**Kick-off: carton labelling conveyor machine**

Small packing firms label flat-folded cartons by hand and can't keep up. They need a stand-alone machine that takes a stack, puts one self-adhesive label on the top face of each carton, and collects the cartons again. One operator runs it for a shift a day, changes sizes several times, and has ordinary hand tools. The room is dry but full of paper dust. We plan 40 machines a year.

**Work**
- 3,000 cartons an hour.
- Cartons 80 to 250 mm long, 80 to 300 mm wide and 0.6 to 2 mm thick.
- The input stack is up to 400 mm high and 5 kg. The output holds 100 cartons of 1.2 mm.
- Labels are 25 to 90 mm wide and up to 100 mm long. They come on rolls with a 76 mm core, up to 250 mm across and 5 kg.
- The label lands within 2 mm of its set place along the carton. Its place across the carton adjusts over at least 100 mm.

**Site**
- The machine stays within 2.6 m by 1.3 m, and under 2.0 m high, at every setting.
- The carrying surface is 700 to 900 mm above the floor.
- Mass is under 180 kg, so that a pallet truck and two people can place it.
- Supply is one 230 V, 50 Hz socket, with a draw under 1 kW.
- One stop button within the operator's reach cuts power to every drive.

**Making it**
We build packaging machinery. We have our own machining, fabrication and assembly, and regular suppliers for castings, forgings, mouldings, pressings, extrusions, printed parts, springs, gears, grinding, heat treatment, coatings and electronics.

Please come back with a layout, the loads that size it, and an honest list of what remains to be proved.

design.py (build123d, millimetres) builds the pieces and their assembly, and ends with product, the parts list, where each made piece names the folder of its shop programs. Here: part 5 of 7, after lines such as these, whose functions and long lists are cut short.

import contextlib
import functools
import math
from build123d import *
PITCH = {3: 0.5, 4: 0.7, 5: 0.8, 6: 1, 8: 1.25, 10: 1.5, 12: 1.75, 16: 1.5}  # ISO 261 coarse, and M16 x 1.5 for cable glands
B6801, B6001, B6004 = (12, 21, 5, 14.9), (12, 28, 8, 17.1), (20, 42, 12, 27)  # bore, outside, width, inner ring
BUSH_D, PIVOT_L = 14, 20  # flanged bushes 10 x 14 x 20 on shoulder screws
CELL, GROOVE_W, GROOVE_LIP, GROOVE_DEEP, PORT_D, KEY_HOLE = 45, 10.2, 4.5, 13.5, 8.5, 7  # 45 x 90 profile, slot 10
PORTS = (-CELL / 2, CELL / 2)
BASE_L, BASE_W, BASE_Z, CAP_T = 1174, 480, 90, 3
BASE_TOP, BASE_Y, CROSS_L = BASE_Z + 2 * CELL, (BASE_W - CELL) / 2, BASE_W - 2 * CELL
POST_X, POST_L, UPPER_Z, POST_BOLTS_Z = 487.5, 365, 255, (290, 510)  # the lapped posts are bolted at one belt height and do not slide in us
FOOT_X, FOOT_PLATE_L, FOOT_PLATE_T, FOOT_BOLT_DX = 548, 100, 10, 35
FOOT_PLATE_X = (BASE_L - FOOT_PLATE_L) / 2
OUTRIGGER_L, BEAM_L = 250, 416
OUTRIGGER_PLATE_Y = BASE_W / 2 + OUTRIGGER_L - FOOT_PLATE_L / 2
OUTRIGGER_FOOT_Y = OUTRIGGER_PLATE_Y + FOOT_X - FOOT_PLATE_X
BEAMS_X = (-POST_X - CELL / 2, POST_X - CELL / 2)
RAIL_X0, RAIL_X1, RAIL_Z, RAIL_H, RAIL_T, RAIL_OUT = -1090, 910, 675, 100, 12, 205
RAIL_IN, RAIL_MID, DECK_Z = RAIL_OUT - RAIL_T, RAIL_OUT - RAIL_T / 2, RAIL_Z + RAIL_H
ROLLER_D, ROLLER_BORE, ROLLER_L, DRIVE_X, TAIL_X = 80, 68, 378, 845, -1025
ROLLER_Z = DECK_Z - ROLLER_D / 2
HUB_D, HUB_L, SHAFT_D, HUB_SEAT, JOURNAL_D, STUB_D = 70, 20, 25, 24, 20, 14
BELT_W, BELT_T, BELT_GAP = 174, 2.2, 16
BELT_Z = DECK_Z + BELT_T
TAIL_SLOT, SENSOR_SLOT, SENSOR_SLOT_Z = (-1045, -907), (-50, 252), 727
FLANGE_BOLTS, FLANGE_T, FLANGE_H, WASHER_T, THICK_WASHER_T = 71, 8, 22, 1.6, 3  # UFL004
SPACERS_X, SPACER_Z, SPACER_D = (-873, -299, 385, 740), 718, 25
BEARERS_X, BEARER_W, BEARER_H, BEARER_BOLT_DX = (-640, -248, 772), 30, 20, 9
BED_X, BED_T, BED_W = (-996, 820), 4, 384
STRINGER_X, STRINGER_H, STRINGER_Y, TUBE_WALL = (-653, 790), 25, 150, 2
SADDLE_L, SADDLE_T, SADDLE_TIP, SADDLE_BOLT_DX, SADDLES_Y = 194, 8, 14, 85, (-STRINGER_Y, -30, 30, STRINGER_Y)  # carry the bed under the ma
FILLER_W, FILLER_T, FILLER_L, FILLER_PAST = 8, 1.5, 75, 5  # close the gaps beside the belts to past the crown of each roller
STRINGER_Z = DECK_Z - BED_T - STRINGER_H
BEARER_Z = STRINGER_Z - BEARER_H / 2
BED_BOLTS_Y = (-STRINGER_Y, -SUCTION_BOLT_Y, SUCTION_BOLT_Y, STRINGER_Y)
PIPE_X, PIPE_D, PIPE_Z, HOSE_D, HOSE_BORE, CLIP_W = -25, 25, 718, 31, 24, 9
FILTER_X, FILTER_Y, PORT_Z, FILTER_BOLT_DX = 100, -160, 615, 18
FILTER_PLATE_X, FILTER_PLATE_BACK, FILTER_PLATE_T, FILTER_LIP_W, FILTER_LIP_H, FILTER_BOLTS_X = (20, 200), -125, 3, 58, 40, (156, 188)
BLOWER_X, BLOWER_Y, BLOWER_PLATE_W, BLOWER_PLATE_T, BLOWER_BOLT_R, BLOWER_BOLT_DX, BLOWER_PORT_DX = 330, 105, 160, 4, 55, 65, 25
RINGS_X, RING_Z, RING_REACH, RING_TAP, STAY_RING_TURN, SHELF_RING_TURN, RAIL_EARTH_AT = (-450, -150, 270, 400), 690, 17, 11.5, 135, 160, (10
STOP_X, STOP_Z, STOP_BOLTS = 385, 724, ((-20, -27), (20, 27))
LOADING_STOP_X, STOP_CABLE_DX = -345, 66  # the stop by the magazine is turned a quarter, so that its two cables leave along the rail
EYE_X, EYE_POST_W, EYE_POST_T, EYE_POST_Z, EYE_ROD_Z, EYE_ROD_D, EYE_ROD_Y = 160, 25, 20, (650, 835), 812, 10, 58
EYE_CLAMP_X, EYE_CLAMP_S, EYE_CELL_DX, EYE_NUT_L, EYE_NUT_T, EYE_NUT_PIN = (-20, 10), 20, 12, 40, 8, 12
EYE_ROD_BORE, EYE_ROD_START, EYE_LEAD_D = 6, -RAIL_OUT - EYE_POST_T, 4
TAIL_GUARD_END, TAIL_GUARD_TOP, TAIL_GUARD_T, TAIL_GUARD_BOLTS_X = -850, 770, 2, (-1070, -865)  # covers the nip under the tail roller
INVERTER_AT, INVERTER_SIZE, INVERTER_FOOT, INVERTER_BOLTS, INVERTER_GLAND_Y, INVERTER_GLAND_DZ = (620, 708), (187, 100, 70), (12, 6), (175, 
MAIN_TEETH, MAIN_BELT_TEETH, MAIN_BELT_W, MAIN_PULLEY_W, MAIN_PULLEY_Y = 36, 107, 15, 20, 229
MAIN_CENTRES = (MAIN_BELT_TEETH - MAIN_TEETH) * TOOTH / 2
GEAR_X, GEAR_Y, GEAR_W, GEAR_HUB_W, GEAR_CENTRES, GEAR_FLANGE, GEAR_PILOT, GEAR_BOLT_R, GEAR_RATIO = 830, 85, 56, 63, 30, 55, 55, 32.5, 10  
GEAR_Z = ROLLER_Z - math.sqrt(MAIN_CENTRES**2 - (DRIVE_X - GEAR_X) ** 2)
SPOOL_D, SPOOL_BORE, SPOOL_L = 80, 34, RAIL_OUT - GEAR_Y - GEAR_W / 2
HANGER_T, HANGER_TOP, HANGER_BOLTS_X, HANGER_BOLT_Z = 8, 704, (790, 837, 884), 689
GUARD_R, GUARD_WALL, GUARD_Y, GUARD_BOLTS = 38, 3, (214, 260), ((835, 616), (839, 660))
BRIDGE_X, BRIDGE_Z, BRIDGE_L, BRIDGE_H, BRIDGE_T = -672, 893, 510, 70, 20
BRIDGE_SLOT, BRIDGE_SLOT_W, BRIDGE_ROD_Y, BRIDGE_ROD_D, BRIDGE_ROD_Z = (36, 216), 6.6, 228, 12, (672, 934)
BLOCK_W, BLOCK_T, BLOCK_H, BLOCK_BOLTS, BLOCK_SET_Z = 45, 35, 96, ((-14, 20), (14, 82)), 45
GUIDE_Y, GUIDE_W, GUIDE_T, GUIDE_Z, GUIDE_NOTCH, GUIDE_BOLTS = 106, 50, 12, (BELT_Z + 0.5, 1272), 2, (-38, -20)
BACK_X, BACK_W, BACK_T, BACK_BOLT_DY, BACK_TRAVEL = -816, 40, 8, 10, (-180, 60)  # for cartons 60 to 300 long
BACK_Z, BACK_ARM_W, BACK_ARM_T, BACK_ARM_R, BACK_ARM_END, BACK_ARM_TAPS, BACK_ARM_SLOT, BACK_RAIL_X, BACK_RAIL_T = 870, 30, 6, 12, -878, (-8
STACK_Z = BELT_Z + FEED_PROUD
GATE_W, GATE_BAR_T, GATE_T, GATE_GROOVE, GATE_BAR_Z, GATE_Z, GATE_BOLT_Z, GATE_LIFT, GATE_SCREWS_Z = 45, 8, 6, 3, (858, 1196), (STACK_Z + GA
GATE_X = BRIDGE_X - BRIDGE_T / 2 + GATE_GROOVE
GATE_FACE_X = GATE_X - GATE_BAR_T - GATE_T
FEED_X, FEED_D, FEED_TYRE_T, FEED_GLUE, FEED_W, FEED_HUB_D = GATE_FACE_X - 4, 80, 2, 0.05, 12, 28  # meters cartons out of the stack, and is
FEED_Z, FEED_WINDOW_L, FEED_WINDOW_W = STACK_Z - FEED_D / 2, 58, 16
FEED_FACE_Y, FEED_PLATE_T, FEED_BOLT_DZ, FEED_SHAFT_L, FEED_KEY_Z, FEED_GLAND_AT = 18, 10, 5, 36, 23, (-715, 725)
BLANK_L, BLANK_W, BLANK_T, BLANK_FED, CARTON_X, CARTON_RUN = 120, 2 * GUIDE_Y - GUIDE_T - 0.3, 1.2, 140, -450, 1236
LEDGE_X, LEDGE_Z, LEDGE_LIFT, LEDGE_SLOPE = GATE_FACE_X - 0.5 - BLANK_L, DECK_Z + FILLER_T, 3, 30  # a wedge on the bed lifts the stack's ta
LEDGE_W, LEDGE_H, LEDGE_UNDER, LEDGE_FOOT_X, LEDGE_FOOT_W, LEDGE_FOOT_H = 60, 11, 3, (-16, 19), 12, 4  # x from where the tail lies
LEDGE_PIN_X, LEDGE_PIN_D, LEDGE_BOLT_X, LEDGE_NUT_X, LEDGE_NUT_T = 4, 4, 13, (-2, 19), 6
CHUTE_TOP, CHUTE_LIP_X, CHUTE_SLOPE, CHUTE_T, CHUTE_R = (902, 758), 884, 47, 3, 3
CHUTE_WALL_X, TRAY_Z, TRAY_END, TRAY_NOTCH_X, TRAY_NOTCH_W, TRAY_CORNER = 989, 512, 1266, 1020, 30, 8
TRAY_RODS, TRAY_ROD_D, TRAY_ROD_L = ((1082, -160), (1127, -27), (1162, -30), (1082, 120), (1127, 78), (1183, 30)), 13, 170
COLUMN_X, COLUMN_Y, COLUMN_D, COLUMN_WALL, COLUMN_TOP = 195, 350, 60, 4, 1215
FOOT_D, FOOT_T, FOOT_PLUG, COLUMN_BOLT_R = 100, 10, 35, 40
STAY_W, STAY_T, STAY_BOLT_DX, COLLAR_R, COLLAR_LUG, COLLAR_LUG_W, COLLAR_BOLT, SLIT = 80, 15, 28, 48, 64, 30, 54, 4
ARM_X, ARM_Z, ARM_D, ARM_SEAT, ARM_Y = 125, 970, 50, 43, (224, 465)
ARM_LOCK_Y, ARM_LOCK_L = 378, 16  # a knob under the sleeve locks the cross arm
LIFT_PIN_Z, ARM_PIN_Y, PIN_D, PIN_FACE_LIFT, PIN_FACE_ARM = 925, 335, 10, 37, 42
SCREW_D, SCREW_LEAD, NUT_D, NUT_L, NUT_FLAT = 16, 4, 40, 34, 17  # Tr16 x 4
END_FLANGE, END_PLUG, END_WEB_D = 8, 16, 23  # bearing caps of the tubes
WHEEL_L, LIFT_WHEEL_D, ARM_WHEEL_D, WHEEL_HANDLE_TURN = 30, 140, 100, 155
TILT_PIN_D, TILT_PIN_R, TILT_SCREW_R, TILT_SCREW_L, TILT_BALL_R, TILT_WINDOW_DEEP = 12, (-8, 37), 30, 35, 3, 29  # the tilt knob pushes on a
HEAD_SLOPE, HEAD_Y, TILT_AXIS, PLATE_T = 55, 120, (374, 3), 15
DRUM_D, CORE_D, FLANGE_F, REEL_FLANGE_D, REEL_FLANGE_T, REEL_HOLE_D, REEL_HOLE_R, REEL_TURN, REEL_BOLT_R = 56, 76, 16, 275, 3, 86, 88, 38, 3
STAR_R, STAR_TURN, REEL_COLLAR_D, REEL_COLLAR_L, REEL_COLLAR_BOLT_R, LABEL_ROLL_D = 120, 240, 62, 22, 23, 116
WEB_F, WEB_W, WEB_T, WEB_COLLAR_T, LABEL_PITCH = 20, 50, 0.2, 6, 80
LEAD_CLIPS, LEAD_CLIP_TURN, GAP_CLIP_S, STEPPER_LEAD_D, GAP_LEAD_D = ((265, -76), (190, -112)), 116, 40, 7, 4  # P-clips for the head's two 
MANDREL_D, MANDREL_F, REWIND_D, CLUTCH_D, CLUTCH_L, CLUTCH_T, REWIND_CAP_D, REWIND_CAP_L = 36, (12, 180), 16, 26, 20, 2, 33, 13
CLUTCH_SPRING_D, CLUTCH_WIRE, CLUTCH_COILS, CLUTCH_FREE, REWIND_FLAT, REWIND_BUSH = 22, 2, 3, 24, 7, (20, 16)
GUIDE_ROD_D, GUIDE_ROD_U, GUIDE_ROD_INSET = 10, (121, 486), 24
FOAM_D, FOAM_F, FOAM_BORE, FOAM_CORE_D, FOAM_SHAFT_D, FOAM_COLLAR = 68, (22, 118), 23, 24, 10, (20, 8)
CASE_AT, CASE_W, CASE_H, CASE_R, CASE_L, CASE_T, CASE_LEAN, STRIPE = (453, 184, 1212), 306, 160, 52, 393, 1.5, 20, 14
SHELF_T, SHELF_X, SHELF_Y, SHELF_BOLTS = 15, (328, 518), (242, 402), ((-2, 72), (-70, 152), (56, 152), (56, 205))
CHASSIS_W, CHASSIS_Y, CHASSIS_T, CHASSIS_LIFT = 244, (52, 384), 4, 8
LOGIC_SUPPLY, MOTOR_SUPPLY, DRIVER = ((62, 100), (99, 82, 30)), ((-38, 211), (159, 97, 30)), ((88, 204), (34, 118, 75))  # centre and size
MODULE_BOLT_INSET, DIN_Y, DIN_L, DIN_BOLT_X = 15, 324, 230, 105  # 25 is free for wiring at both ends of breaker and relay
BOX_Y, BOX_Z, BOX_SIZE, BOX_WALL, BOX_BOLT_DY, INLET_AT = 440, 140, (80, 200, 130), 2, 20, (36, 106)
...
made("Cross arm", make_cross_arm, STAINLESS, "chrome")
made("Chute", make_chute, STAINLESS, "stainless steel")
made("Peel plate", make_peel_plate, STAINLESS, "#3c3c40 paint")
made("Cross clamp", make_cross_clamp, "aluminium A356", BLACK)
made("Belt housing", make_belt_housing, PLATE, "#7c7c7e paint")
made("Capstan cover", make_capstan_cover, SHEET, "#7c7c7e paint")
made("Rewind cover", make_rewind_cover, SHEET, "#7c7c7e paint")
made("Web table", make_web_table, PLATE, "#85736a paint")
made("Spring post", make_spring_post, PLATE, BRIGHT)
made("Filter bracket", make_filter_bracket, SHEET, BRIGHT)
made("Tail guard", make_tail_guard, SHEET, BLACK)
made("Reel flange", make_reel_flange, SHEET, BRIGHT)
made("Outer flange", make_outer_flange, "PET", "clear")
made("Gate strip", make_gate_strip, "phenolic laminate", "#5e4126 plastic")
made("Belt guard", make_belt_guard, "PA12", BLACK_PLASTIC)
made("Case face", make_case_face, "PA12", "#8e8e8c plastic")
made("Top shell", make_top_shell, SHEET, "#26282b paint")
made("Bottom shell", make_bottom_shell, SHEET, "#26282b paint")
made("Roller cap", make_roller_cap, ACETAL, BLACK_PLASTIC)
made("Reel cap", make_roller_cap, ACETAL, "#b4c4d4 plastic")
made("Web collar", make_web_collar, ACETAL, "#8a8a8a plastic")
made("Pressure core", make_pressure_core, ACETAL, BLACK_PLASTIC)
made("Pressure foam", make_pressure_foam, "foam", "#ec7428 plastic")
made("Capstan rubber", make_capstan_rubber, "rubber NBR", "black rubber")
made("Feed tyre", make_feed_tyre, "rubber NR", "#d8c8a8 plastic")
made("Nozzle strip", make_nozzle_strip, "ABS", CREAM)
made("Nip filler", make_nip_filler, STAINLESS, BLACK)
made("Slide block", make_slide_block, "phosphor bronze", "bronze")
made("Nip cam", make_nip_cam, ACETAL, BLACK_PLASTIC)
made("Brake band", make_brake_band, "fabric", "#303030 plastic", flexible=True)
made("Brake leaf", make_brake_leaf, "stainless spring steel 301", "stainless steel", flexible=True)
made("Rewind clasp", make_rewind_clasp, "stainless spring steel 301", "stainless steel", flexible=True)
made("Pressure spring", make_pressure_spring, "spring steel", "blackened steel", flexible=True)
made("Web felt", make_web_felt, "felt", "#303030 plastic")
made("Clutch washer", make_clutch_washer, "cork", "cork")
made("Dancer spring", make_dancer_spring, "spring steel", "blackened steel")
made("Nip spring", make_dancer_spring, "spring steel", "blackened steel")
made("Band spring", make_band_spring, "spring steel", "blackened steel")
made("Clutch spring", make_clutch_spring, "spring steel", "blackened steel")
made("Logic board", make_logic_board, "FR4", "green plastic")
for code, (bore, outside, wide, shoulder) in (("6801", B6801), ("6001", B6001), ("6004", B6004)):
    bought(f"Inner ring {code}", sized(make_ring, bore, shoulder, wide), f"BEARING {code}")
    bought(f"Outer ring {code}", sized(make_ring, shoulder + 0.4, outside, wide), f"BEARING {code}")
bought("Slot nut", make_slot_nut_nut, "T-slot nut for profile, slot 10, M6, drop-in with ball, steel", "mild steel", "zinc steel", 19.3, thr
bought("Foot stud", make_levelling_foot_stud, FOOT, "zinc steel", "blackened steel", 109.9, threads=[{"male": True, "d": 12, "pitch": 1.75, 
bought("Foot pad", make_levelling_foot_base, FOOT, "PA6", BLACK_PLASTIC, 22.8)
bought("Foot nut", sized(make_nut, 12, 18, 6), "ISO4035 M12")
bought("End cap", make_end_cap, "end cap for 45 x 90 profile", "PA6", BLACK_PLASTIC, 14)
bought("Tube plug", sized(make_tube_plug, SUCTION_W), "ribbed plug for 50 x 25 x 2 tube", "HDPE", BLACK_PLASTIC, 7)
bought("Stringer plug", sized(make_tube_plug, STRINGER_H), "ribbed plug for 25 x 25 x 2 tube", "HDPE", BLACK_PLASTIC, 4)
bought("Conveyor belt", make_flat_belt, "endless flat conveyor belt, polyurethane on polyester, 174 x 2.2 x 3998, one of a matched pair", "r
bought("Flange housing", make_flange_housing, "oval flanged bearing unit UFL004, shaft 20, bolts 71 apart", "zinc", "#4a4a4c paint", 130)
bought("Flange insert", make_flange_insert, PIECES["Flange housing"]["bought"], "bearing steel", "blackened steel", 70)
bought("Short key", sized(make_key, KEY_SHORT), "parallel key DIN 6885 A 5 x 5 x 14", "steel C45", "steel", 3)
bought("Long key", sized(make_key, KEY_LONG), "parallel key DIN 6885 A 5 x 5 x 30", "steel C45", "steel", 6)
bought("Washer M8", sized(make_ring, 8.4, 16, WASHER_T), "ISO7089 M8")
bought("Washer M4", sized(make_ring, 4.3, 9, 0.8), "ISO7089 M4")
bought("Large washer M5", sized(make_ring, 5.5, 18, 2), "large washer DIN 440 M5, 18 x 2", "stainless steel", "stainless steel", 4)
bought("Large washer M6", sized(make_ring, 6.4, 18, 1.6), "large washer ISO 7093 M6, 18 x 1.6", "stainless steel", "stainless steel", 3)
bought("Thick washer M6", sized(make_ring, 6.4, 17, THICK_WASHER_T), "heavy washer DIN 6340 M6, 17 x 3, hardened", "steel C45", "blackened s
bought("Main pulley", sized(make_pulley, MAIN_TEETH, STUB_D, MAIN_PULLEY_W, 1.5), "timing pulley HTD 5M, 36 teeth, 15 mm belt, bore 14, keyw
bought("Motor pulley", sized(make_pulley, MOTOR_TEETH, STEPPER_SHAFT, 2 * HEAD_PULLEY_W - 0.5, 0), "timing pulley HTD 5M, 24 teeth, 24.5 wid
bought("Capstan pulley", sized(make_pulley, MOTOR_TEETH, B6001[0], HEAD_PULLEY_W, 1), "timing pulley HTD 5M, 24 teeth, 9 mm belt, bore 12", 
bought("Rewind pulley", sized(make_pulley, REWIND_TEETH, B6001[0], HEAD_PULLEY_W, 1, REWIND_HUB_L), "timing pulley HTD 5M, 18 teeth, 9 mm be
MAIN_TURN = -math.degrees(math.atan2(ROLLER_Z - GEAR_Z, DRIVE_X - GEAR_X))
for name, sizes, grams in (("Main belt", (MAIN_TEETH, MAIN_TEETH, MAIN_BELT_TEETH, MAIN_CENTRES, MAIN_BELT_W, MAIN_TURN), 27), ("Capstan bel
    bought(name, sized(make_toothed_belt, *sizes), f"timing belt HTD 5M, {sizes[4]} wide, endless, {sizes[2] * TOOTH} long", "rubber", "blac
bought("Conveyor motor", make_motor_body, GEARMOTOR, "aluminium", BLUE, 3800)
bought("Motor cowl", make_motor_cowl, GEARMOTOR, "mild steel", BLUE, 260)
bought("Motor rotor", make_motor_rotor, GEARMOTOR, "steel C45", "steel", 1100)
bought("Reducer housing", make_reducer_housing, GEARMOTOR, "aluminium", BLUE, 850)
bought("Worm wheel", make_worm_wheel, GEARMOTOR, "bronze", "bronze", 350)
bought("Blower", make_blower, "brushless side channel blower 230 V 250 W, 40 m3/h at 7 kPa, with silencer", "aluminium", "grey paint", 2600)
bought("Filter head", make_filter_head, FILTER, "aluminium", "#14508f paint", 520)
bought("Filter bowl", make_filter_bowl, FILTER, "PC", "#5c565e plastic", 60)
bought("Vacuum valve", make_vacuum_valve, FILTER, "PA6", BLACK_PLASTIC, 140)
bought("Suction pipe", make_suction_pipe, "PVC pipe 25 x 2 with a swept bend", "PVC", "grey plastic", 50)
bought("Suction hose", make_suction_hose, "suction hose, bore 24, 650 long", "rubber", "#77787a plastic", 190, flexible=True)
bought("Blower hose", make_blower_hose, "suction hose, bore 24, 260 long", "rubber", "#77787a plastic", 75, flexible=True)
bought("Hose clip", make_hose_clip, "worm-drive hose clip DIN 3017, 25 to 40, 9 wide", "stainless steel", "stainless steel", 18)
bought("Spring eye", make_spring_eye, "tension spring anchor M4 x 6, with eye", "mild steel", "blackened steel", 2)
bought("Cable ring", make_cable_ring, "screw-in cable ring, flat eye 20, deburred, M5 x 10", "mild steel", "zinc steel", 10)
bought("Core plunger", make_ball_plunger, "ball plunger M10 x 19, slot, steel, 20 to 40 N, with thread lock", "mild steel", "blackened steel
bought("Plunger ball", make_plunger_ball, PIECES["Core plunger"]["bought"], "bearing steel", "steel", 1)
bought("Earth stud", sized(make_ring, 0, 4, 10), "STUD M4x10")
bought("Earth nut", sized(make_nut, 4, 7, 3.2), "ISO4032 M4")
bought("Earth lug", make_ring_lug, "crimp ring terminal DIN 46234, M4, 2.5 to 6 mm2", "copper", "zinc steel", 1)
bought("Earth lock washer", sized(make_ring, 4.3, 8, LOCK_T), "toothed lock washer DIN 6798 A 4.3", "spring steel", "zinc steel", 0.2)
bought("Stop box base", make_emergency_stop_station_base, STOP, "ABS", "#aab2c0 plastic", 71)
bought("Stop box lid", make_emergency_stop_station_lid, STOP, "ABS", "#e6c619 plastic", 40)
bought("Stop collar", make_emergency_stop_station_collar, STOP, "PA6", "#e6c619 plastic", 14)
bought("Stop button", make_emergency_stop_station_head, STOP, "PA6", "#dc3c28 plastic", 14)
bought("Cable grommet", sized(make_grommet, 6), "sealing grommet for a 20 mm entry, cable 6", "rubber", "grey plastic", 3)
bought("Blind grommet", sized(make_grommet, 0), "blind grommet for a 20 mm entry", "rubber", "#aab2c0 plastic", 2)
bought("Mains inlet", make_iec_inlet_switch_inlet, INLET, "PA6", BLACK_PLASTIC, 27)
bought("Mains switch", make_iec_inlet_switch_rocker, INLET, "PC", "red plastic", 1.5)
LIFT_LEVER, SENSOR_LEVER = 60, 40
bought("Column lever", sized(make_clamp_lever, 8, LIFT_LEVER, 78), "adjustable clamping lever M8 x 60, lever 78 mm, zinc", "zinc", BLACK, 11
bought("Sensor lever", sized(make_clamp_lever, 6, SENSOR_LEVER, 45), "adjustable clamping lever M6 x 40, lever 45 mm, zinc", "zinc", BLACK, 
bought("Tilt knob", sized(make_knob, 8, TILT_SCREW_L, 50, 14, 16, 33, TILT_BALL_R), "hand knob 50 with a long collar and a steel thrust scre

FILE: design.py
bought("Tilt pin", sized(make_ring, 0, TILT_PIN_D, length(TILT_PIN_R)), "hardened pull dowel ISO 8735, 12 x 45", "bearing steel", "steel", 36)
bought("Peel knob", sized(make_knob, 5, GUIDE_ROD_INSET + 1, 20, 8, 9, 8), "knurled knob 20 with steel stud M5 x 25", "PA6", BLACK_PLASTIC, 8)
for name in ("Fork knob", "Sensor knob"):
    bought(name, sized(make_knob, 4, 8, 18, 5, 8, 5), "knurled knob 18 with steel stud M4 x 8", "PA6", BLACK_PLASTIC, 4)
bought("Cross knob", sized(make_knob, 8, ARM_LOCK_L, 30, 12, 14, 10), "knurled knob 30 with a brass-tipped steel stud M8 x 16", "PA6", BLACK_PLASTIC, 22)
bought("Lift handwheel", sized(make_handwheel, LIFT_WHEEL_D, 78), "spoked handwheel 140, bore 12, with handle", "aluminium", BLACK, 340)
bought("Cross handwheel", sized(make_handwheel, ARM_WHEEL_D, 0), "spoked handwheel 100, bore 12", "aluminium", BLACK, 190)
for name, long, grams in (("Lift", LIFT_SCREW_L, 490), ("Cross", ARM_SCREW_L, 300)):
    bought(f"{name} lead screw", sized(make_lead_screw, long), f"lead screw Tr16 x 4, {long:.0f} long, machined end, with flatted bronze nut", "steel C45", "steel", grams)
    bought(f"{name} nut", make_lead_nut, PIECES[f"{name} lead screw"]["bought"], "bronze", "bronze", 300)
for name, long in (("Lift pin", PIN_FACE_LIFT - NUT_FLAT), ("Cross pin", PIN_FACE_ARM - NUT_FLAT), ("Dancer pivot", PIVOT_L), ("Cam pivot", PIVOT_L), ("Pressure pivot", PIVOT_L)):
    bought(name, sized(make_shoulder_screw, long, 8), f"shoulder screw 10 x {long}, M8 thread cut to 8, 12.9, with thread lock", "alloy steel", "blackened steel", 24)
for name in ("Dancer bush", "Pressure bush"):
    bought(name, make_flanged_bush, "sintered bronze flanged bush 10 x 14 x 20", "sintered bronze", "bronze", 14)
bought("Rewind bush", sized(make_ring, REWIND_D + 0.04, *REWIND_BUSH), "sintered bronze bush 16 x 20 x 16, oiled", "sintered bronze", "bronze", 12)
bought("Bearing spacer", sized(make_ring, B6001[0] + 0.1, 16, END_PLUG + END_FLANGE - 2 * B6001[2]), "steel spacer 12 x 16 x 8, ground ends", "mild steel", "steel", 6)
bought("Rod grommet", make_rod_grommet, "flanged cable bush for a 6 mm hole, cable 4", "PA6", BLACK_PLASTIC, 0.4)
for d, grams in ((STEPPER_LEAD_D, 0.7), (GAP_LEAD_D, 0.55)):
    bought(f"P-clip {d}", sized(make_p_clip, d), f"nylon P-clip {d} mm, 10 wide, M4, black", "PA6", BLACK_PLASTIC, grams, flexible=True)
for d, long in ((4, 14), (5, 16), (6, 26), (6, 50), (8, 16), (10, 30)):
    bought(f"Dowel {d}x{long}", sized(make_ring, 0, d, long), f"ISO2338 {d}x{long}")
bought("Shaft collar 10", sized(make_set_collar, FOAM_SHAFT_D, *FOAM_COLLAR), "set collar 10 x 20 x 8", "mild steel", "blackened steel", 14)
bought("Shaft collar 16", sized(make_set_collar, REWIND_D, 28, 8), "set collar 16 x 28 x 8", "mild steel", "zinc steel", 25)
FEED_MOTOR = "stepper motor with built-in driver, NEMA 23, 56 x 106, 1.9 N m, 48 V, RS-485, on a planetary gearbox 5:1 with a keyed shaft 14 x 36"
bought("Feed motor", make_feed_motor, FEED_MOTOR, "steel", "black paint", 1900)
bought("Feed motor shaft", make_feed_shaft, FEED_MOTOR, "steel C45", "steel", 80)
bought("Stepper", make_stepper, "NEMA stepper motor 34, 86 x 80, keyed shaft 14 x 37, 4.5 N m, 4.2 A", "steel", "black paint", 2200)
bought("Stepper shaft", make_stepper_shaft, PIECES["Stepper"]["bought"], "steel C45", "steel", 110)
bought("Label gap sensor", make_fork_sensor, "fork sensor for label gaps, 24 V, PNP", "PA6", "#33338f plastic", 55)
bought("Product sensor", make_photocell, "laser photocell with taught background, 0.5 mm step at 30 mm, 24 V, PNP", "ABS", BLACK_PLASTIC, 20)
bought("Touch panel", make_touch_panel, "colour touch panel 3.5 inch, 24 V 3 W, RS-485", "ABS", "#2a3a54 plastic", 230)
bought("Touch screen", make_touch_screen, PIECES["Touch panel"]["bought"], "glass", "#c9dbe6 plastic", 10)
bought("Double button", make_double_button, "double push button 22 mm, start and stop, 24 V", "PA6", "#38383a plastic", 45)
bought("Start key", make_start_key, PIECES["Double button"]["bought"], "PA6", "white plastic", 1)
bought("Button nut", sized(make_nut, 22, 27, 6, 1.5), "panel nut M22 x 1.5", "PA6", BLACK_PLASTIC, 2)
bought("Potentiometer", make_potentiometer, "potentiometer 10k, bush M10 x 0.75, shaft 6", "steel", "zinc steel", 22)
bought("Potentiometer nut", sized(make_nut, 10, 14, 2.5, 0.75), "panel nut M10 x 0.75", "brass", "zinc steel", 2)
bought("Speed knob", make_speed_knob, "push-on control knob with skirt 28, for a 6 mm shaft", "ABS", BLACK_PLASTIC, 6)
bought("Logic supply", sized(make_module, LOGIC_SUPPLY), "enclosed power supply 24 V 50 W, 2.2 A, 99 x 82 x 30", "aluminium", BRIGHT, 230)
bought("Motor supply", sized(make_module, MOTOR_SUPPLY), "enclosed power supply 48 V 150 W, 3.3 A, 159 x 97 x 30", "aluminium", BRIGHT, 480)
bought("Stepper driver", sized(make_module, DRIVER), "stepper driver 20 to 50 V, 5.6 A, step and direction", "aluminium", BLACK, 280)
bought("DIN rail", sized(make_din_rail, DIN_L, DIN_BOLT_X), "top-hat rail EN 60715, 35 x 7.5, 230 long", "mild steel", "zinc steel", 80)
bought("Terminal rail", sized(make_din_rail, BOX_RAIL_L, BOX_RAIL_BOLT_X), "top-hat rail EN 60715, 35 x 7.5, 72 long", "mild steel", "zinc steel", 25)
bought("Mains terminals", make_terminals, "six push-in terminal blocks 2.5 mm2, 230 V: four through and two earth terminals, with end partition and rail clip", "PA6", "#c8c8c4 plastic", 80)
bought("Signal terminals", make_terminals, "nine two-level push-in terminal blocks 1.5 mm2, with end partition and rail clip", "PA6", "#c8c8c4 plastic", 70)
DIN_DEVICES = (("Circuit breaker", -70, (36, 78, 75), "circuit breaker 2-pole C6, 230 V", 220), ("Contactor", -25, (45, 58, 64), "contactor 4 NO, 230 V 9 A, coil 24 V with diode", 230), ("Safety relay", 15, (22.5, 78, 100), "two-channel safety relay 24 V, manual reset", 190), ("Terminal row", 62, (60, 50, 48), "row of 12 two-level terminal blocks 2.5 mm2 with earth terminals", 110))
for name, _, size, what, grams in DIN_DEVICES:
    bought(name, sized(make_din_device, *size), what + ", with its rail clip", "PA6", "#c8c8c4 plastic", grams)
bought("Standoff", make_standoff, "hexagon standoff M3 x 10, male and female", "brass", "brass", 2)
bought("Chassis spacer", sized(make_ring, 6.4, 14, CHASSIS_LIFT), "aluminium spacer 6.4 x 14 x 8", "aluminium", BRIGHT, 3)
bought("Cable gland", make_gland, "cable gland M16 x 1.5, clamps 4 to 9.5", "PA6", BLACK_PLASTIC, 7)
bought("Gland nut", sized(make_nut, 16, 20, 4, 1.5), "lock nut M16 x 1.5", "PA6", BLACK_PLASTIC, 1)
bought("Terminal box", make_terminal_box, "die-cast enclosure 80 x 200 x 130 with lid", "aluminium", "#77777a paint", 560)
bought("Terminal box lid", make_box_lid, PIECES["Terminal box"]["bought"], "aluminium", "#77777a paint", 80)
bought("Inverter", make_inverter, "frequency inverter 230 V 0.37 kW 2.4 A in a finned IP65 case, with mains filter, encoder input and terminals", "aluminium", "#404044 paint", 1400)
bought("Label roll", sized(make_ring, CORE_D, LABEL_ROLL_D, WEB_W), "roll of labels, 50 wide, on a 76 mm core", "paper", "#dcdcd4 plastic", 300, prop=True)
bought("Label web", make_label_web, "labels on their liner, 50 wide", "paper", "#e4e4e8 plastic", 8, prop=True, flexible=True)
bought("Liner", make_liner, "glassine liner, 50 wide", "paper", "#ddd383 plastic", 10, prop=True, flexible=True)
bought("Waste roll", make_waste_roll, "wound glassine liner, 50 wide", "paper", "#ddd383 plastic", 6, prop=True, flexible=True)
bought("Carton blank", make_carton_blank, "flat-folded carton 120 x 200", "card", "#f1ece2 plastic", 16, prop=True)
bought("Carton stack", make_carton_stack, "stack of labelled flat cartons", "card", "#d9bfa6 plastic", 1500, prop=True)


# ================================================================ places, bodies and order of assembly
PLACES, BODIES, JOINS, JOINTS, _steps = {}, {"frame": []}, [], [], [[]]
SCREWS = {"Cap screw": ("ISO4762", make_cap_screw), "Button screw": ("ISO7380", make_button_screw), "Sunk screw": ("ISO10642", make_sunk_screw), "Set screw": ("ISO4026", make_set_screw)}
CAP, BUTTON, FLUSH, SET = SCREWS
WORLD = Location()


def spot_in(frame, point):
    return tuple((frame * Pos(*point)).position)


def way_in(frame, way):
    return tuple(round(c, 6) for c in (frame * Pos(*way)).position - frame.position)


def copy(name, place, body="frame"):
    PLACES.setdefault(name, []).append(place)
    BODIES.setdefault(body, []).append(f"{name}-{len(PLACES[name])}")
    return BODIES[body][-1]


def put(copies, way=None, travel=0, **words):
    _steps[-1].append({"put": list(copies), **({"from": way, "travel": travel} if way else {}), **words})


def fit(name, places, way=None, travel=0, body="frame", **words):
    """Places copies of a piece and puts them in as one step."""
    copies = [copy(name, place, body) for place in (places if isinstance(places, list) else [places])]
    put(copies, way, travel, **words)
    return copies if isinstance(places, list) else copies[0]


@contextlib.contextmanager
def aside(name, way=None, travel=0, **words):
    """A group that is built on the bench and then put in as one."""
    _steps.append([])
    yield
    group = _steps.pop()
    _steps[-1].append({"group": name, "steps": group})
    put(["@" + name], way, travel, **words)


def screws(kind, m, long, spots, out, frame=WORLD, body="frame", extra=10, name=None, locked=False):
    """Screws whose heads lie on spots and point along out; locked ones have a thread-lock patch."""
    name, (standard, make) = name or f"{kind} M{m}x{long}" + ", thread lock" * locked, SCREWS[kind]
    bought(name, sized(make, m, long), f"{standard} M{m}x{long}", finish=None if kind == SET else "zinc steel")
    return fit(name, [frame * at(spot, out) for spot in spots], way_in(frame, out), long + extra, body)


def set_screw(m, long, frame, tip, out, body="frame", extra=25, locked=False):
    """A set screw whose tip lies on a point."""
    return screws(SET, m, long, [tuple(Vector(tip) + Vector(out) * long)], out, frame, body, extra, locked=locked)[0]


def join(a, b, how):
    JOINS.append([a, b, how])


def bearing(code, place, way, travel, shaft_body, seat_body, seat_copy):
    inner, outer = copy(f"Inner ring {code}", place, shaft_body), copy(f"Outer ring {code}", place, seat_body)
    put([inner, outer], way, travel)
    join(outer, seat_copy, "press")
    return inner


def hinge(name, parent, point, axis, **words):
    JOINTS.append({"name": name, "type": "hinge", "on": parent, "moves": name, "at": point, "axis": axis, **words})


def slide(name, parent, point, axis, limits, **words):
    JOINTS.append({"name": name, "type": "slide", "on": parent, "moves": name, "at": point, "axis": axis, "range": limits, **words})


def slot_screws(frame, long, ends):
    """M10 screws in the ports at a profile's ends; their heads slide into the next profile's slots."""
    for z in ends:
        screws(BUTTON, 10, 25, [(0, port, z + (GROOVE_LIP if z else -GROOVE_LIP)) for port in PORTS], Z if z else NZ, frame)


def end_caps(frame, ends, host):
    for z in ends:
        join(fit("End cap", frame * at((0, 0, z), Z if z else NZ), way_in(frame, Z if z else NZ), 20), host, "press")


def slot_nuts(spots, out, along, travel):
    """Nuts behind spots on a profile's face, slid in from the end that along points to."""
    fit("Slot nut", [at(tuple(Vector(spot) - Vector(out) * GROOVE_LIP), out, along) for spot in spots], along, travel)

def build_stand():
    height = BASE_Z + CELL
    rail_places = [at((-BASE_L / 2, side * BASE_Y, height), X, Y) for side in BOTH]
    rails = fit("Base rail", rail_places)
    with aside("middle member", X, BASE_L / 2 + 60):
        flat = at((0, -CROSS_L / 2, BASE_TOP - CELL / 2), Y, Z)
        fit("Cross member", flat)
        slot_screws(flat, CROSS_L, (0, CROSS_L))
    for side, word in zip(BOTH, ("infeed", "discharge")):
        with aside(f"{word} trestle", (side, 0, 0), 140):
            member, upright = at((side * POST_X, -CROSS_L / 2, height), Y, NX), Pos(side * POST_X, 0, BASE_TOP)
            fit("Cross member", member)
            with aside(f"{word} lower post", Y, CROSS_L / 2 + 60):
                post = fit("Lower post", upright)
                slot_screws(upright, POST_L, (0,))
                end_caps(upright, (POST_L,), post)
            slot_screws(member, CROSS_L, (0, CROSS_L))
    with aside("outrigger", X, BASE_L / 2):
        arm = at((COLUMN_X, BASE_W / 2, height), Y, NX)
        outrigger = fit("Outrigger", arm)
        slot_screws(arm, OUTRIGGER_L, (0,))
        slot_nuts([(COLUMN_X, COLUMN_Y + side * COLUMN_BOLT_R, BASE_TOP) for side in BOTH], Z, Y, OUTRIGGER_L)
        slot_nuts([(COLUMN_X - CELL / 2, BOX_Y + side * BOX_BOLT_DY, BOX_Z + BOX_BOLT_Z) for side in BOTH], NX, Y, OUTRIGGER_L / 2)
        slot_nuts([(COLUMN_X, OUTRIGGER_PLATE_Y + way * FOOT_BOLT_DX, BASE_Z) for way in BOTH], NZ, Y, FOOT_PLATE_L + 20)
        end_caps(arm, (OUTRIGGER_L,), outrigger)
    for end in BOTH:
        bolts = [(end * FOOT_PLATE_X + way * FOOT_BOLT_DX, side * BASE_Y) for way in BOTH for side in BOTH]
        slot_nuts(on(bolts, BASE_Z), NZ, (end, 0, 0), FOOT_PLATE_L + 20)
        for side in BOTH:
            with aside(f"foot {end} {side}", NZ, 60):
                put([copy(name, Pos(end * FOOT_X, side * BASE_Y, LEVELLING_FOOT_H)) for name in ("Foot stud", "Foot pad")])
                fit("Foot nut", Pos(end * FOOT_X, side * BASE_Y, BASE_Z - FOOT_PLATE_T - 6), Z, 70)
                fit("Foot plate", at((end * FOOT_PLATE_X, side * BASE_Y, BASE_Z - FOOT_PLATE_T), Z, (end, 0, 0)), Z, 70)
        screws(CAP, 6, 20, on(bolts, BASE_Z - FOOT_PLATE_T), NZ)
    with aside("outrigger foot", NZ, 60):
        put([copy(name, Pos(COLUMN_X, OUTRIGGER_FOOT_Y, LEVELLING_FOOT_H)) for name in ("Foot stud", "Foot pad")])
        fit("Foot nut", Pos(COLUMN_X, OUTRIGGER_FOOT_Y, BASE_Z - FOOT_PLATE_T - 6), Z, 70)
        fit("Foot plate", at((COLUMN_X, OUTRIGGER_PLATE_Y, BASE_Z - FOOT_PLATE_T), Z, Y), Z, 70)
    screws(CAP, 6, 20, [(COLUMN_X, OUTRIGGER_PLATE_Y + way * FOOT_BOLT_DX, BASE_Z - FOOT_PLATE_T) for way in BOTH], NZ)
    for place, rail in zip(rail_places, rails):
        end_caps(place, (0, BASE_L), rail)
    floor = CELL / 2 - GROOVE_DEEP
    for side, name in zip(BOTH, ("Infeed post", "Discharge post")):
        bolts = [(port, z) for port in PORTS for z in POST_BOLTS_Z]
        with aside(name.lower(), (-side, 0, 0), 60):
            upright = Pos(side * (POST_X - CELL), 0, UPPER_Z)
            fit(name, upright)
            slot_nuts([(side * (POST_X - CELL / 2), y, z) for y, z in bolts], (side, 0, 0), NZ, POST_L)
            if side > 0:
                slot_screws(upright, 0, (RAIL_Z - CELL - UPPER_Z,))
        screws(CAP, 6, 40, [(side * (POST_X + floor), y, z) for y, z in bolts], (side, 0, 0), extra=20)
    beams, z = [at((x, -BEAM_L / 2, RAIL_Z - CELL / 2), Y, Z) for x in BEAMS_X], RAIL_Z - CELL / 2
    with aside("infeed beam", NX, 60):
        beam = fit("Deck beam", beams[0])
        slot_nuts([(BEAMS_X[0] + CELL, port, z) for port in PORTS], X, Y, BEAM_L / 2 + 40)
        end_caps(beams[0], (0, BEAM_L), beam)
    screws(CAP, 6, 40, [(CELL - POST_X + floor, port, z) for port in PORTS], X, extra=20)
    end_caps(beams[1], (0, BEAM_L), fit("Deck beam", beams[1], Y, BEAM_L))


def rail_screws(side):
    out, y = (0, side, 0), side * RAIL_OUT
    screws(FLUSH, 8, 30, [(x, y, SPACER_Z) for x in SPACERS_X], out)
    screws(FLUSH, 5, 25, [(x + way * BEARER_BOLT_DX, y, BEARER_Z) for x in BEARERS_X for way in BOTH], out)


OUTPUT_SHAFT = at((GEAR_X, 0, GEAR_Z), Y, X)
DRIVE_SHAFT = at((DRIVE_X, 0, ROLLER_Z), Y, X) * Rot(0, 0, far_groove(MAIN_TEETH, MAIN_TEETH, MAIN_CENTRES, MAIN_TURN))


def hub_place(shaft, side):
    return shaft * at((0, 0, side * (ROLLER_L / 2 - HUB_L)), (0, 0, side))


FEED, INVERTER = at((FEED_X, FEED_FACE_Y, FEED_Z), NY, X), at((INVERTER_AT[0], RAIL_OUT, INVERTER_AT[1]), Y, X)


def build_feeder():
    """The wheel runs slower than the belts, which pull each carton away from the next."""
    with aside("feeder", NX, 30):
        fit("Feed plate", FEED)
        put([copy("Feed motor", FEED), copy("Feed motor shaft", FEED, "feed wheel")], Y, FEED_SHAFT_L + 10)
        screws(FLUSH, 5, 20, on(FEED_SPOTS, FEED_PLATE_T), Z, FEED, locked=True)
        key("Short key", FEED, FEED_KEY_Z, "feed wheel")
        with aside("feed wheel", NY, 30):
            wheel = fit("Feed wheel", FEED, body="feed wheel")
            join(fit("Feed tyre", FEED, NY, 30, "feed wheel"), wheel, "glue")
        set_screw(4, 6, FEED, (-STUB_D / 2, 0, FEED_SET_Z), NX, "feed wheel", 12, locked=True)
    screws(CAP, 5, 40, [(BEARERS_X[0] + BEARER_W / 2, y, BEARER_Z + z) for y, z in FEED_BOLTS], X, locked=True)
    hinge("feed wheel", "frame", (FEED_X, 0, FEED_Z), Y)


def build_conveyor():
    with aside("conveyor", Z, 150):
        fit("Rear rail", at((0, RAIL_OUT, RAIL_Z), NY, X))
        fit("Frame spacer", [at((x, -RAIL_IN, SPACER_Z), Y) for x in SPACERS_X], NY, 30)
        fit("Bed bearer", [Pos(x, 0, BEARER_Z) for x in BEARERS_X], NY, 30)
        rail_screws(1)
        build_feeder()
        with aside("suction box", NY, 2 * RAIL_OUT + 30):
            box = fit("Suction box", Pos(0, 0, STRINGER_Z))
            for x, way in zip(STRINGER_X, (NX, X)):
                join(fit("Tube plug", at((x, 0, STRINGER_Z + STRINGER_H / 2), way), way, 30), box, "press")
            join(fit("Suction pipe", WORLD, NZ, 30), box, "glue")
        for side in BOTH:
            with aside(f"stringer {side}", Z, 60):
                stringer = fit("Stringer", Pos(0, side * STRINGER_Y, STRINGER_Z))
                for x, way in zip(STRINGER_X, (NX, X)):
                    join(fit("Stringer plug", at((x, side * STRINGER_Y, STRINGER_Z + STRINGER_H / 2), way), way, 30), stringer, "press")
        with aside("bed", Z, 80):
            bed = fit("Slider bed", Pos(0, 0, DECK_Z - BED_T))
            fit("Bed saddle", [at((SPACERS_X[0], y + SADDLE_T / 2, SPACER_Z), NY, X) for y in SADDLES_Y], NZ, 20)
            screws(FLUSH, 4, 16, on(SADDLE_SPOTS, DECK_Z), Z, locked=True)
        join(bed, box, "glue")  # a bead of sealant round the suction holes
        screws(FLUSH, 4, 40, [(x, y, DECK_Z) for x in BEARERS_X for y in BED_BOLTS_Y], Z)
        for name in ("Tail strip", "Nozzle strip"):
            join(fit(name, Pos(0, 0, DECK_Z), Z, 20), bed, "glue")
        with aside("drive roller", NY, 2 * RAIL_OUT + 80):
            shaft = fit("Drive shaft", DRIVE_SHAFT, body="conveyor")
            hubs = [fit("Drive hub", hub_place(DRIVE_SHAFT, -1), NY, 80, "conveyor")]
            tube = fit("Roller tube", DRIVE_SHAFT, Y, ROLLER_L + 80, "conveyor")
            hubs.append(fit("Drive hub", hub_place(DRIVE_SHAFT, 1), Y, 100, "conveyor"))
            for hub in hubs:
                join(hub, shaft, "press")
                join(hub, tube, "press")
        with aside("tail roller", NY, 2 * RAIL_OUT + 30):
            axle = at((TAIL_X, 0, ROLLER_Z), Y, X)
            tube = fit("Roller tube", axle, body="tail roller")
            tail = fit("Tail axle", axle, Y, 2 * RAIL_OUT + 20)
            for side in BOTH:
                hub = fit("Tail hub", hub_place(axle, side), (0, side, 0), 60, "tail roller")
                join(hub, tube, "press")
                bearing("6004", hub_place(axle, side) * Pos(0, 0, HUB_L - B6004[2]), (0, side, 0), 50, "frame", "tail roller", hub)
        edges = [(x, side * (BED_W - FILLER_W) / 2) for x in (TAIL_X - FILLER_PAST + FILLER_L / 2, STRIP_END + FILLER_L / 2) for side in BOTH]
        for filler in fit("Nip filler", [Pos(x, y, DECK_Z) for x, y in (*edges, (STRIP_END + FILLER_L / 2, 0))], Z, 20):
            join(filler, bed, "glue")
        fit("Conveyor belt", [at((0, y, ROLLER_Z), NY, X) for y in (-BELT_GAP / 2, BELT_GAP / 2 + BELT_W)], in_place="wound")  # slid over the rollers from the front while slack
        with aside("front rail", NY, 60):
            fit("Front rail", at((0, -RAIL_IN, RAIL_Z), NY, X))
            with aside("sensor nut", Y, 20):
                nut = at((EYE_X, -RAIL_IN, SENSOR_SLOT_Z), Y, X)
                join(fit("Sensor nut", nut), fit("Dowel 8x16", nut * Pos(-EYE_NUT_PIN, 0, EYE_NUT_T - 16), NY, 20), "press")
            fit("Sensor post", Pos(EYE_X, -RAIL_OUT - EYE_POST_T / 2, 0), NY, 20)
            fit("Sensor lever", at((EYE_X, -RAIL_OUT - EYE_POST_T, SENSOR_SLOT_Z), NY, NZ), NY, SENSOR_LEVER + 10)  # drawn tight; the post slides along the rail's slot
        rail_screws(-1)
        screws(CAP, 6, 80, [(RAIL_X0, side * RAIL_MID, ROLLER_Z) for side in BOTH], NX, name="Tension screw, thread lock")  # they draw the tail axle along its slots
        fit("Tail guard", WORLD, NZ, 120)
        screws(BUTTON, 5, 12, [(x, side * RAIL_MID, RAIL_Z - TAIL_GUARD_T) for x in TAIL_GUARD_BOLTS_X for side in BOTH], NZ, locked=True)
        for side in BOTH:
            place = at((DRIVE_X, side * RAIL_OUT, ROLLER_Z), (0, side, 0), (-side, 0, 0))
            put([copy("Flange housing", place), copy("Flange insert", place, "conveyor")], (0, side, 0), 70)
            fit("Washer M8", [place * Pos(way * FLANGE_BOLTS / 2, 0, FLANGE_T) for way in BOTH], (0, side, 0), 20)
            screws(BUTTON, 8, 20, [(way * FLANGE_BOLTS / 2, 0, FLANGE_T + WASHER_T) for way in BOTH], Z, place, locked=True)
            set_screw(5, 5, place, (0, JOURNAL_D / 2, FLANGE_H - 3.5), Y, "conveyor", locked=True)
        fit("Cable gland", at((FEED_GLAND_AT[0], RAIL_OUT, FEED_GLAND_AT[1]), Y), Y, 20)
        fit("Cable ring", [at((x, RAIL_OUT, RING_Z), Y) for x in RINGS_X], Y, 20)
        earth_stud(RAIL_EARTH)
        fit("Inverter", INVERTER, Y, 30)
        screws(CAP, 5, 16, on(INVERTER_SPOTS, INVERTER_FOOT[1]), Z, INVERTER, extra=INVERTER_SIZE[2])
        for side in BOTH:
            fit("Cable gland", [INVERTER * at(inverter_entry(side, way), (side, 0, 0)) for way in BOTH], (side, 0, 0), 20)
    screws(CAP, 6, 45, [(x + port, side * RAIL_MID, RAIL_Z - CELL + GROOVE_DEEP) for x in BEAMS_X for port in PORTS for side in BOTH], NZ, extra=20)
    hinge("conveyor", "frame", (DRIVE_X, 0, ROLLER_Z), Y)
    hinge("tail roller", "frame", (TAIL_X, 0, ROLLER_Z), Y)


def key(name, shaft, z, body):
    fit(name, shaft * Pos(0, 0, z), way_in(shaft, X), 15, body)


def shaft_end(shaft, z, way, body):
    """A washer and screw that hold a hub on its shaft."""
    fit("Large washer M5", shaft * at((0, 0, z), way), way_in(shaft, way), 15, body)
    screws(BUTTON, 5, 12, [(0, 0, z + 2 * way[2])], way, shaft, body, name="Shaft screw, thread lock")


def build_drive():
    gear, motor = Pos(GEAR_X, GEAR_Y, GEAR_Z), Pos(GEAR_X + GEAR_CENTRES, GEAR_Y, GEAR_Z - GEAR_FLANGE)
    plate_y = RAIL_OUT + HANGER_T
    with aside("gearmotor", Y, 300):
        put([copy("Reducer housing", gear), copy("Conveyor motor", motor), copy("Motor cowl", motor), copy("Motor rotor", motor, "motor rotor"), copy("Worm wheel", OUTPUT_SHAFT * Pos(0, 0, GEAR_Y), "reducer output")])
        with aside("output shaft", Y, 90):
            fit("Output shaft", OUTPUT_SHAFT, body="reducer output")
            key("Long key", OUTPUT_SHAFT, GEAR_Y + 5, "reducer output")
        shaft_end(OUTPUT_SHAFT, GEAR_Y - GEAR_HUB_W / 2, NZ, "reducer output")
        spool = fit("Reducer spool", OUTPUT_SHAFT * Pos(0, 0, RAIL_OUT - SPOOL_L), Y, 160)
        bearing("6004", OUTPUT_SHAFT * Pos(0, 0, OUTPUT_Y[2]), Y, 70, "reducer output", "frame", spool)
        fit("Motor hanger", at((GEAR_X, plate_y, GEAR_Z), NY, X), Y, 60)
        screws(CAP, 6, 110, ring_of(GEAR_BOLT_R, 4, 45, plate_y), Z, OUTPUT_SHAFT, locked=True)
    screws(BUTTON, 8, 20, [(x, plate_y, HANGER_BOLT_Z) for x in HANGER_BOLTS_X], Y, locked=True)
    for shaft, body in ((OUTPUT_SHAFT, "reducer output"), (DRIVE_SHAFT, "conveyor")):
        key("Short key", shaft, PULLEY_KEY, body)
        fit("Main pulley", shaft * Pos(0, 0, PULLEY_KEY), Y, 40, body)
        shaft_end(shaft, MAIN_PULLEY_Y + MAIN_PULLEY_W, Z, body)
    fit("Main belt", OUTPUT_SHAFT * Pos(0, 0, PULLEY_KEY) * Rot(0, 0, MAIN_TURN), in_place="wound")  # slipped on with the hanger raised in its slots
    fit("Belt guard", at((GEAR_X, GUARD_Y[1], GEAR_Z), NY, X), Y, 60)
    screws(CAP, 5, 55, [(x, GUARD_Y[1], z) for x, z in GUARD_BOLTS], Y)
    hinge("reducer output", "frame", (GEAR_X, GEAR_Y, GEAR_Z), Y)
    hinge("motor rotor", "frame", tuple(motor.position), Z)


def build_vacuum():
    under = RAIL_Z - BLOWER_PLATE_T
    with aside("blower", NZ, 60):
        fit("Blower plate", Pos(BLOWER_X, 0, under))
        blower = fit("Blower", Pos(BLOWER_X, BLOWER_Y, under), NZ, 20)
        screws(BUTTON, 5, 12, ring_of(BLOWER_BOLT_R, 4, 45), Z, Pos(BLOWER_X, BLOWER_Y, RAIL_Z), locked=True)
    screws(BUTTON, 5, 12, [(BLOWER_X + way * BLOWER_BOLT_DX, side * RAIL_MID, under) for way in BOTH for side in BOTH], NZ, extra=120, locked=True)
    head = Pos(FILTER_X, FILTER_Y, RAIL_Z - FILTER_PLATE_T)
    with aside("filter", NZ, 60):
        fit("Filter bracket", Pos(0, 0, RAIL_Z))
        unit = [copy(name, head) for name in ("Filter head", "Filter bowl", "Vacuum valve")]
        put(unit, NZ, 60)
        screws(BUTTON, 5, 12, [(way * FILTER_BOLT_DX, 0, FILTER_PLATE_T) for way in BOTH], Z, head, locked=True)
    screws(BUTTON, 5, 12, [(x, -RAIL_MID, RAIL_Z - FILTER_PLATE_T) for x in FILTER_BOLTS_X], NZ, extra=160, locked=True)
    seat_middle = NIPPLE_L / 2
    suction_ends = (("Suction pipe-1", at((PIPE_X, PIPE_END - seat_middle, PIPE_Z), Y, NX)), (unit[0], at((FILTER_X - FILTER_D / 2 - 6 - seat_middle, FILTER_Y, PORT_Z), X, Y)))
    blower_ends = ((unit[2], at((FILTER_X + FILTER_D / 2 + 6 + VALVE_L + seat_middle, FILTER_Y, PORT_Z), X, Y)), (blower, at((BLOWER_X - BLOWER_PORT_DX, BLOWER_Y - BLOWER_D / 2 - seat_middle, PORT_Z), Y, NX)))
    for name, ends in (("Suction hose", suction_ends), ("Blower hose", blower_ends)):
        hose_copy = fit(name, WORLD, in_place="threaded")  # bent into place and pushed onto its two nipples
        for nipple, place in ends:
            join(hose_copy, nipple, "press")
            join(fit("Hose clip", place, along=hose_copy), hose_copy, "clamp")


def build_front_fittings():
    with aside("product sensor", Y, EYE_POST_T + 20):
        rod = fit("Sensor rod", at((EYE_X, EYE_ROD_START, EYE_ROD_Z), Y), body="photocell")
        fit("Sensor clamp", EYE_CLAMP, Y, 30, "photocell")
        set_screw(4, 5, EYE_CLAMP, (0, 0, EYE_ROD_D / 2), Z, "photocell", locked=True)
        fit("Product sensor", EYE_CELL, NX, 20, "photocell")
        screws(BUTTON, 5, 20, [(0, EYE_CELL_DX, 0)], Y, EYE_CELL, "photocell")
    for y, out in ((EYE_ROD_START, NY), (EYE_ROD_Y, Y)):  # the outer one is the rod's stop
        join(fit("Rod grommet", at((EYE_X, y, EYE_ROD_Z), out), out, 15, "photocell"), rod, "press")
    post_y = EYE_ROD_START + EYE_POST_T / 2
    knob = fit("Sensor knob", at((EYE_X - EYE_ROD_D / 2 - 8, post_y, EYE_ROD_Z), NX), NX, 20)
    slide("photocell", "frame", (EYE_X, post_y, EYE_ROD_Z), Y, (EYE_CLAMP_S - RAIL_OUT - EYE_ROD_Y, 0), holds_by=[knob, rod])
    for place, grommets in ((STOP_PLACE, ("Cable grommet", "Blind grommet")), (LOADING_STOP_PLACE, ("Cable grommet", "Cable grommet"))):
        fit("Stop box base", place, NY, 20)
        screws(BUTTON, 4, 12, on(STOP_BOLTS, EMERGENCY_STOP_STATION_WALL), Z, place, extra=30)
        for name, side in zip(grommets, BOTH):
            fit(name, place * at((0, side * EMERGENCY_STOP_STATION_A / 2, EMERGENCY_STOP_STATION_BASE_H / 2), (0, side, 0)), way_in(place, (0, side, 0)), 20)
        put([copy(name, place) for name in ("Stop box lid", "Stop collar", "Stop button")], NY, 30)


STOP_PLACE = at((STOP_X, -RAIL_OUT, STOP_Z), NY, X)
LOADING_STOP_PLACE = at((LOADING_STOP_X, -RAIL_OUT, STOP_Z), NY, X) * Rot(0, 0, 90)
EYE_CLAMP = Pos(EYE_X, EYE_ROD_Y - EYE_CLAMP_S / 2, EYE_ROD_Z)
EYE_CELL = EYE_CLAMP * Pos(EYE_CLAMP_X[0], 0, 0) * Rot(0, 0, 90)
BLANK_AT = (LEDGE_X + ledge_slope(STACK_Z - LEDGE_Z) + BLANK_L / 2, 0, STACK_Z)  # the bottom blank has slid down the ledge, and its nose stands in the throat


def bridge_screw(y, z, long, body):
    fit("Large washer M6", at((BRIDGE_FRONT, y, z), X), X, 15, body)
    return screws(CAP, 6, long, [(BRIDGE_FRONT + WASHER_T, y, z)], X, body=body)[0]


def build_back_guide():
    outside = BACK_ARM_Y[1] + BACK_RAIL_T
    rail = fit("Back rail", at((0, outside, BACK_Z), NY, X), Y, 20, "rear guide")
    screws(BUTTON, 5, 20, [(BRIDGE_BACK + x, outside, BACK_Z) for x in GUIDE_BOLTS], Y, body="rear guide", locked=True)
    arm = fit("Back arm", Pos(0, 0, BACK_Z), NY, 20, "back guide")
    screws(CAP, 6, 16, [(x, outside, BACK_Z) for x in BACK_ARM_TAPS], Y, body="back guide")
    fit("Back guide", Pos(BACK_X, 0, 0), X, 20, "back guide")  # can be set across in the arm's slot
    screws(BUTTON, 6, 12, [(BACK_ARM_X[1] - BACK_ARM_T, way * BACK_BOLT_DY, BACK_Z) for way in BOTH], NX, body="back guide")
    return [arm, rail]


def build_stack_ledge():
    """It stays on the centre line, in line with the feed wheel, wherever the guides are set."""
    foot, nut, body = Pos(LEDGE_X, 0, LEDGE_Z), Pos(LEDGE_X, 0, DECK_Z - BED_T - LEDGE_NUT_T), "stack ledge"
    ledge = fit("Stack ledge", foot, Z, 20, body)
    with aside("ledge nut", NZ, RAIL_H + 20):  # up between the belts' lower runs
        join(fit("Ledge nut", nut, body=body), fit("Dowel 4x14", nut * Pos(LEDGE_PIN_X, 0, 0), Z, 20, body), "press")
    screws(FLUSH, 4, 16, [(LEDGE_BOLT_X, 0, LEDGE_FOOT_H)], Z, foot, body)
    slide(body, "frame", tuple(foot.position), X, BACK_TRAVEL, holds_by=[ledge, "Tail strip-1"], after={"next carton": BLANK_FED})


def build_magazine():
    fit("Carton blank", Pos(CARTON_X, 0, BELT_Z), Z, 30, "carton")
    build_stack_ledge()
    for side in BOTH:
        mount = at((BRIDGE_X, side * RAIL_OUT, BRIDGE_ROD_Z[0]), Z, (-side, 0, 0))
        fit("Bridge block", mount, (0, side, 0), 20)
        screws(FLUSH, 6, 45, [(dx, -BLOCK_T, z) for dx, z in BLOCK_BOLTS], NY, mount)
        fit("Bridge rod", Pos(BRIDGE_X, side * BRIDGE_ROD_Y, BRIDGE_ROD_Z[0]), Z, BLOCK_H + 20)
        set_screw(6, 6, mount, (0, RAIL_OUT - BRIDGE_ROD_Y - BRIDGE_ROD_D / 2, BLOCK_SET_Z), NY)
    bridge = fit("Magazine bridge", at((BRIDGE_FRONT, 0, BRIDGE_Z), NX, NY), Z, 100)  # its height on the rods is set once
    for side in BOTH:
        set_screw(6, 20, WORLD, (BRIDGE_X, side * (BRIDGE_ROD_Y + BRIDGE_ROD_D / 2), BRIDGE_Z), (0, side, 0))
    with aside("gate", NX, 30):
        fit("Gate bar", Pos(GATE_X, 0, 0), body="gate")
        fit("Gate strip", Pos(GATE_X - GATE_BAR_T, 0, 0), NX, 20, "gate")
        screws(FLUSH, 5, 12, [(GATE_FACE_X, 0, z) for z in GATE_SCREWS_Z], NX, body="gate")
    bridge_screw(0, GATE_BOLT_Z, 25, "gate")
    slide("gate", "frame", (GATE_X, 0, GATE_BOLT_Z), Z, GATE_LIFT, holds_by=["Gate bar-1", bridge], after={"next carton": BLANK_FED})
    for side, body in zip(BOTH, ("front guide", "rear guide")):
        with aside(body, NX, 30):
            guide = fit("Side guide", at((BRIDGE_BACK, side * GUIDE_Y + GUIDE_T / 2, BRIDGE_Z), NY, X), body=body)
            if side > 0:
                back = build_back_guide()
        bridge_screw(side * GUIDE_Y, BRIDGE_Z, 35, body)
        slide(body, "frame", (BRIDGE_BACK, side * GUIDE_Y, BRIDGE_Z), (0, side, 0), (BRIDGE_SLOT[0] - GUIDE_Y - 0.3, BRIDGE_SLOT[1] - GUIDE_Y + 0.3), holds_by=[guide, bridge], after={"next carton": BLANK_FED})
    slide("back guide", "rear guide", (BACK_X, BACK_ARM_Y[1], BACK_Z), X, BACK_TRAVEL, holds_by=back, after={"next carton": BLANK_FED})
    fit("Carton blank", Pos(*BLANK_AT), body="next carton", path=[(2 * BLANK_L, 0, 0), (0, 0, length(GUIDE_Z) + 20)])
    slide("next carton", "frame", BLANK_AT, X, (0, BLANK_FED), lifts_off=True, comes_out=True)  # the feed wheel carries it by friction, and it drops onto the belts
    slide("carton", "frame", (CARTON_X, 0, BELT_Z), X, (0, CARTON_RUN), loose=True)  # it only lies on the belts, which carry it by friction


def build_tray():
    with aside("chute", X, 60):
        fit("Chute", WORLD)
        fit("Tray rod", [Pos(x, y, TRAY_Z) for x, y in TRAY_RODS], Z, 20)  # each can be set along its slot
        screws(BUTTON, 5, 12, on(TRAY_RODS, TRAY_Z - CHUTE_T), NZ, locked=True)
    for side in BOTH:
        screws(BUTTON, 5, 12, [(spot.X, side * (RAIL_IN - CHUTE_T), spot.Z) for spot in EAR_SPOTS], (0, -side, 0), locked=True)
    stack = fit("Carton stack", Pos(CHUTE_WALL_X + BLANK_L / 2 + 5, -28, TRAY_Z), Z, 200)
    join(stack, "Chute-1", "rests")


def screw_unit(word, cap_name, end, tube, nut_z, nut_turn, carrier, wheel_body, wheel_turn):
    """Cap, bearings, lead screw, nut and handwheel, pressed into a tube's end."""
    out, inward = way_in(end, Z), way_in(end, NZ)
    with aside(f"{word.lower()} screw", out, 20 + (LIFT_SCREW_L if word == "Lift" else ARM_SCREW_L)):
        cap = fit(cap_name, end, body=carrier)
        bearing("6001", end * Pos(0, 0, -END_PLUG), inward, 20, wheel_body, carrier, cap)
        fit("Bearing spacer", end * Pos(0, 0, B6001[2] - END_PLUG), out, 30, wheel_body)  # the end screw clamps the inner rings through it
        ring, screw = bearing("6001", end, out, 20, wheel_body, carrier, cap), copy(f"{word} lead screw", end, wheel_body)
        put([screw, copy(f"{word} nut", end * Pos(0, 0, nut_z) * Rot(0, 0, nut_turn), "lift")], inward, 70)
        join(ring, screw, "press")
        wheel = end * Pos(0, 0, END_FLANGE) * Rot(0, 0, wheel_turn)
        fit(f"{word} handwheel", wheel, out, 40, wheel_body)
        shaft_end(wheel, WHEEL_L - 6, Z, wheel_body)
        set_screw(6, 8, wheel, (-B6001[0] / 2, 0, 9), NX, wheel_body, 12, locked=True)
    join(cap, tube, "press")


COLUMN_PLACE = Pos(COLUMN_X, COLUMN_Y, 0)
HEAD = at((ARM_X, HEAD_Y, ARM_Z), NY, tuple(Vector(X).rotate(Axis.Y, HEAD_SLOPE))) * Pos(-TILT_AXIS[0], -TILT_AXIS[1], 0)
SPIGOT = HEAD * Pos(*TILT_AXIS, HEAD_Y - ARM_Y[0]) * Rot(0, 0, 90)
PEEL_X = round(spot_in(HEAD, (*PEEL_EDGE, 0))[0])
SHELF_Z = CASE_AT[2] - CASE_H / 2 - SHELF_T


def screw_turn(mm):
    return mm * 360 / SCREW_LEAD


def tilt_turn(degrees):
    """How far the tilt knob is turned out when the head leans by so many degrees."""
    lean = math.radians(degrees)
    return round(((TILT_PIN_D / 2 + TILT_BALL_R) * (1 / math.cos(lean) - 1) - TILT_SCREW_R * math.tan(lean)) * 360 / PITCH[8])


def collar_ring(z, turn):
    return at((*polar((COLUMN_X, COLUMN_Y), COLLAR_R, turn), z), (*polar((0, 0), 1, turn), 0), Z)


CLAMP_RING = at((ARM_X - PIN_BOSS_REACH, COLUMN_Y, ARM_Z), NX, Y)


def collar(name, z, thick, ring_turn):
    part = fit(name, COLUMN_PLACE * Pos(0, 0, z), Z, COLUMN_TOP - z + 20)
    screws(CAP, 6, 30, [(-COLLAR_LUG_W / 2, COLLAR_BOLT, z + thick / 2)], NX, COLUMN_PLACE)
    join(part, "Column-1", "clamp")
    ring = collar_ring(z + thick / 2, ring_turn)
    fit("Cable ring", ring, way_in(ring, Z), 20)
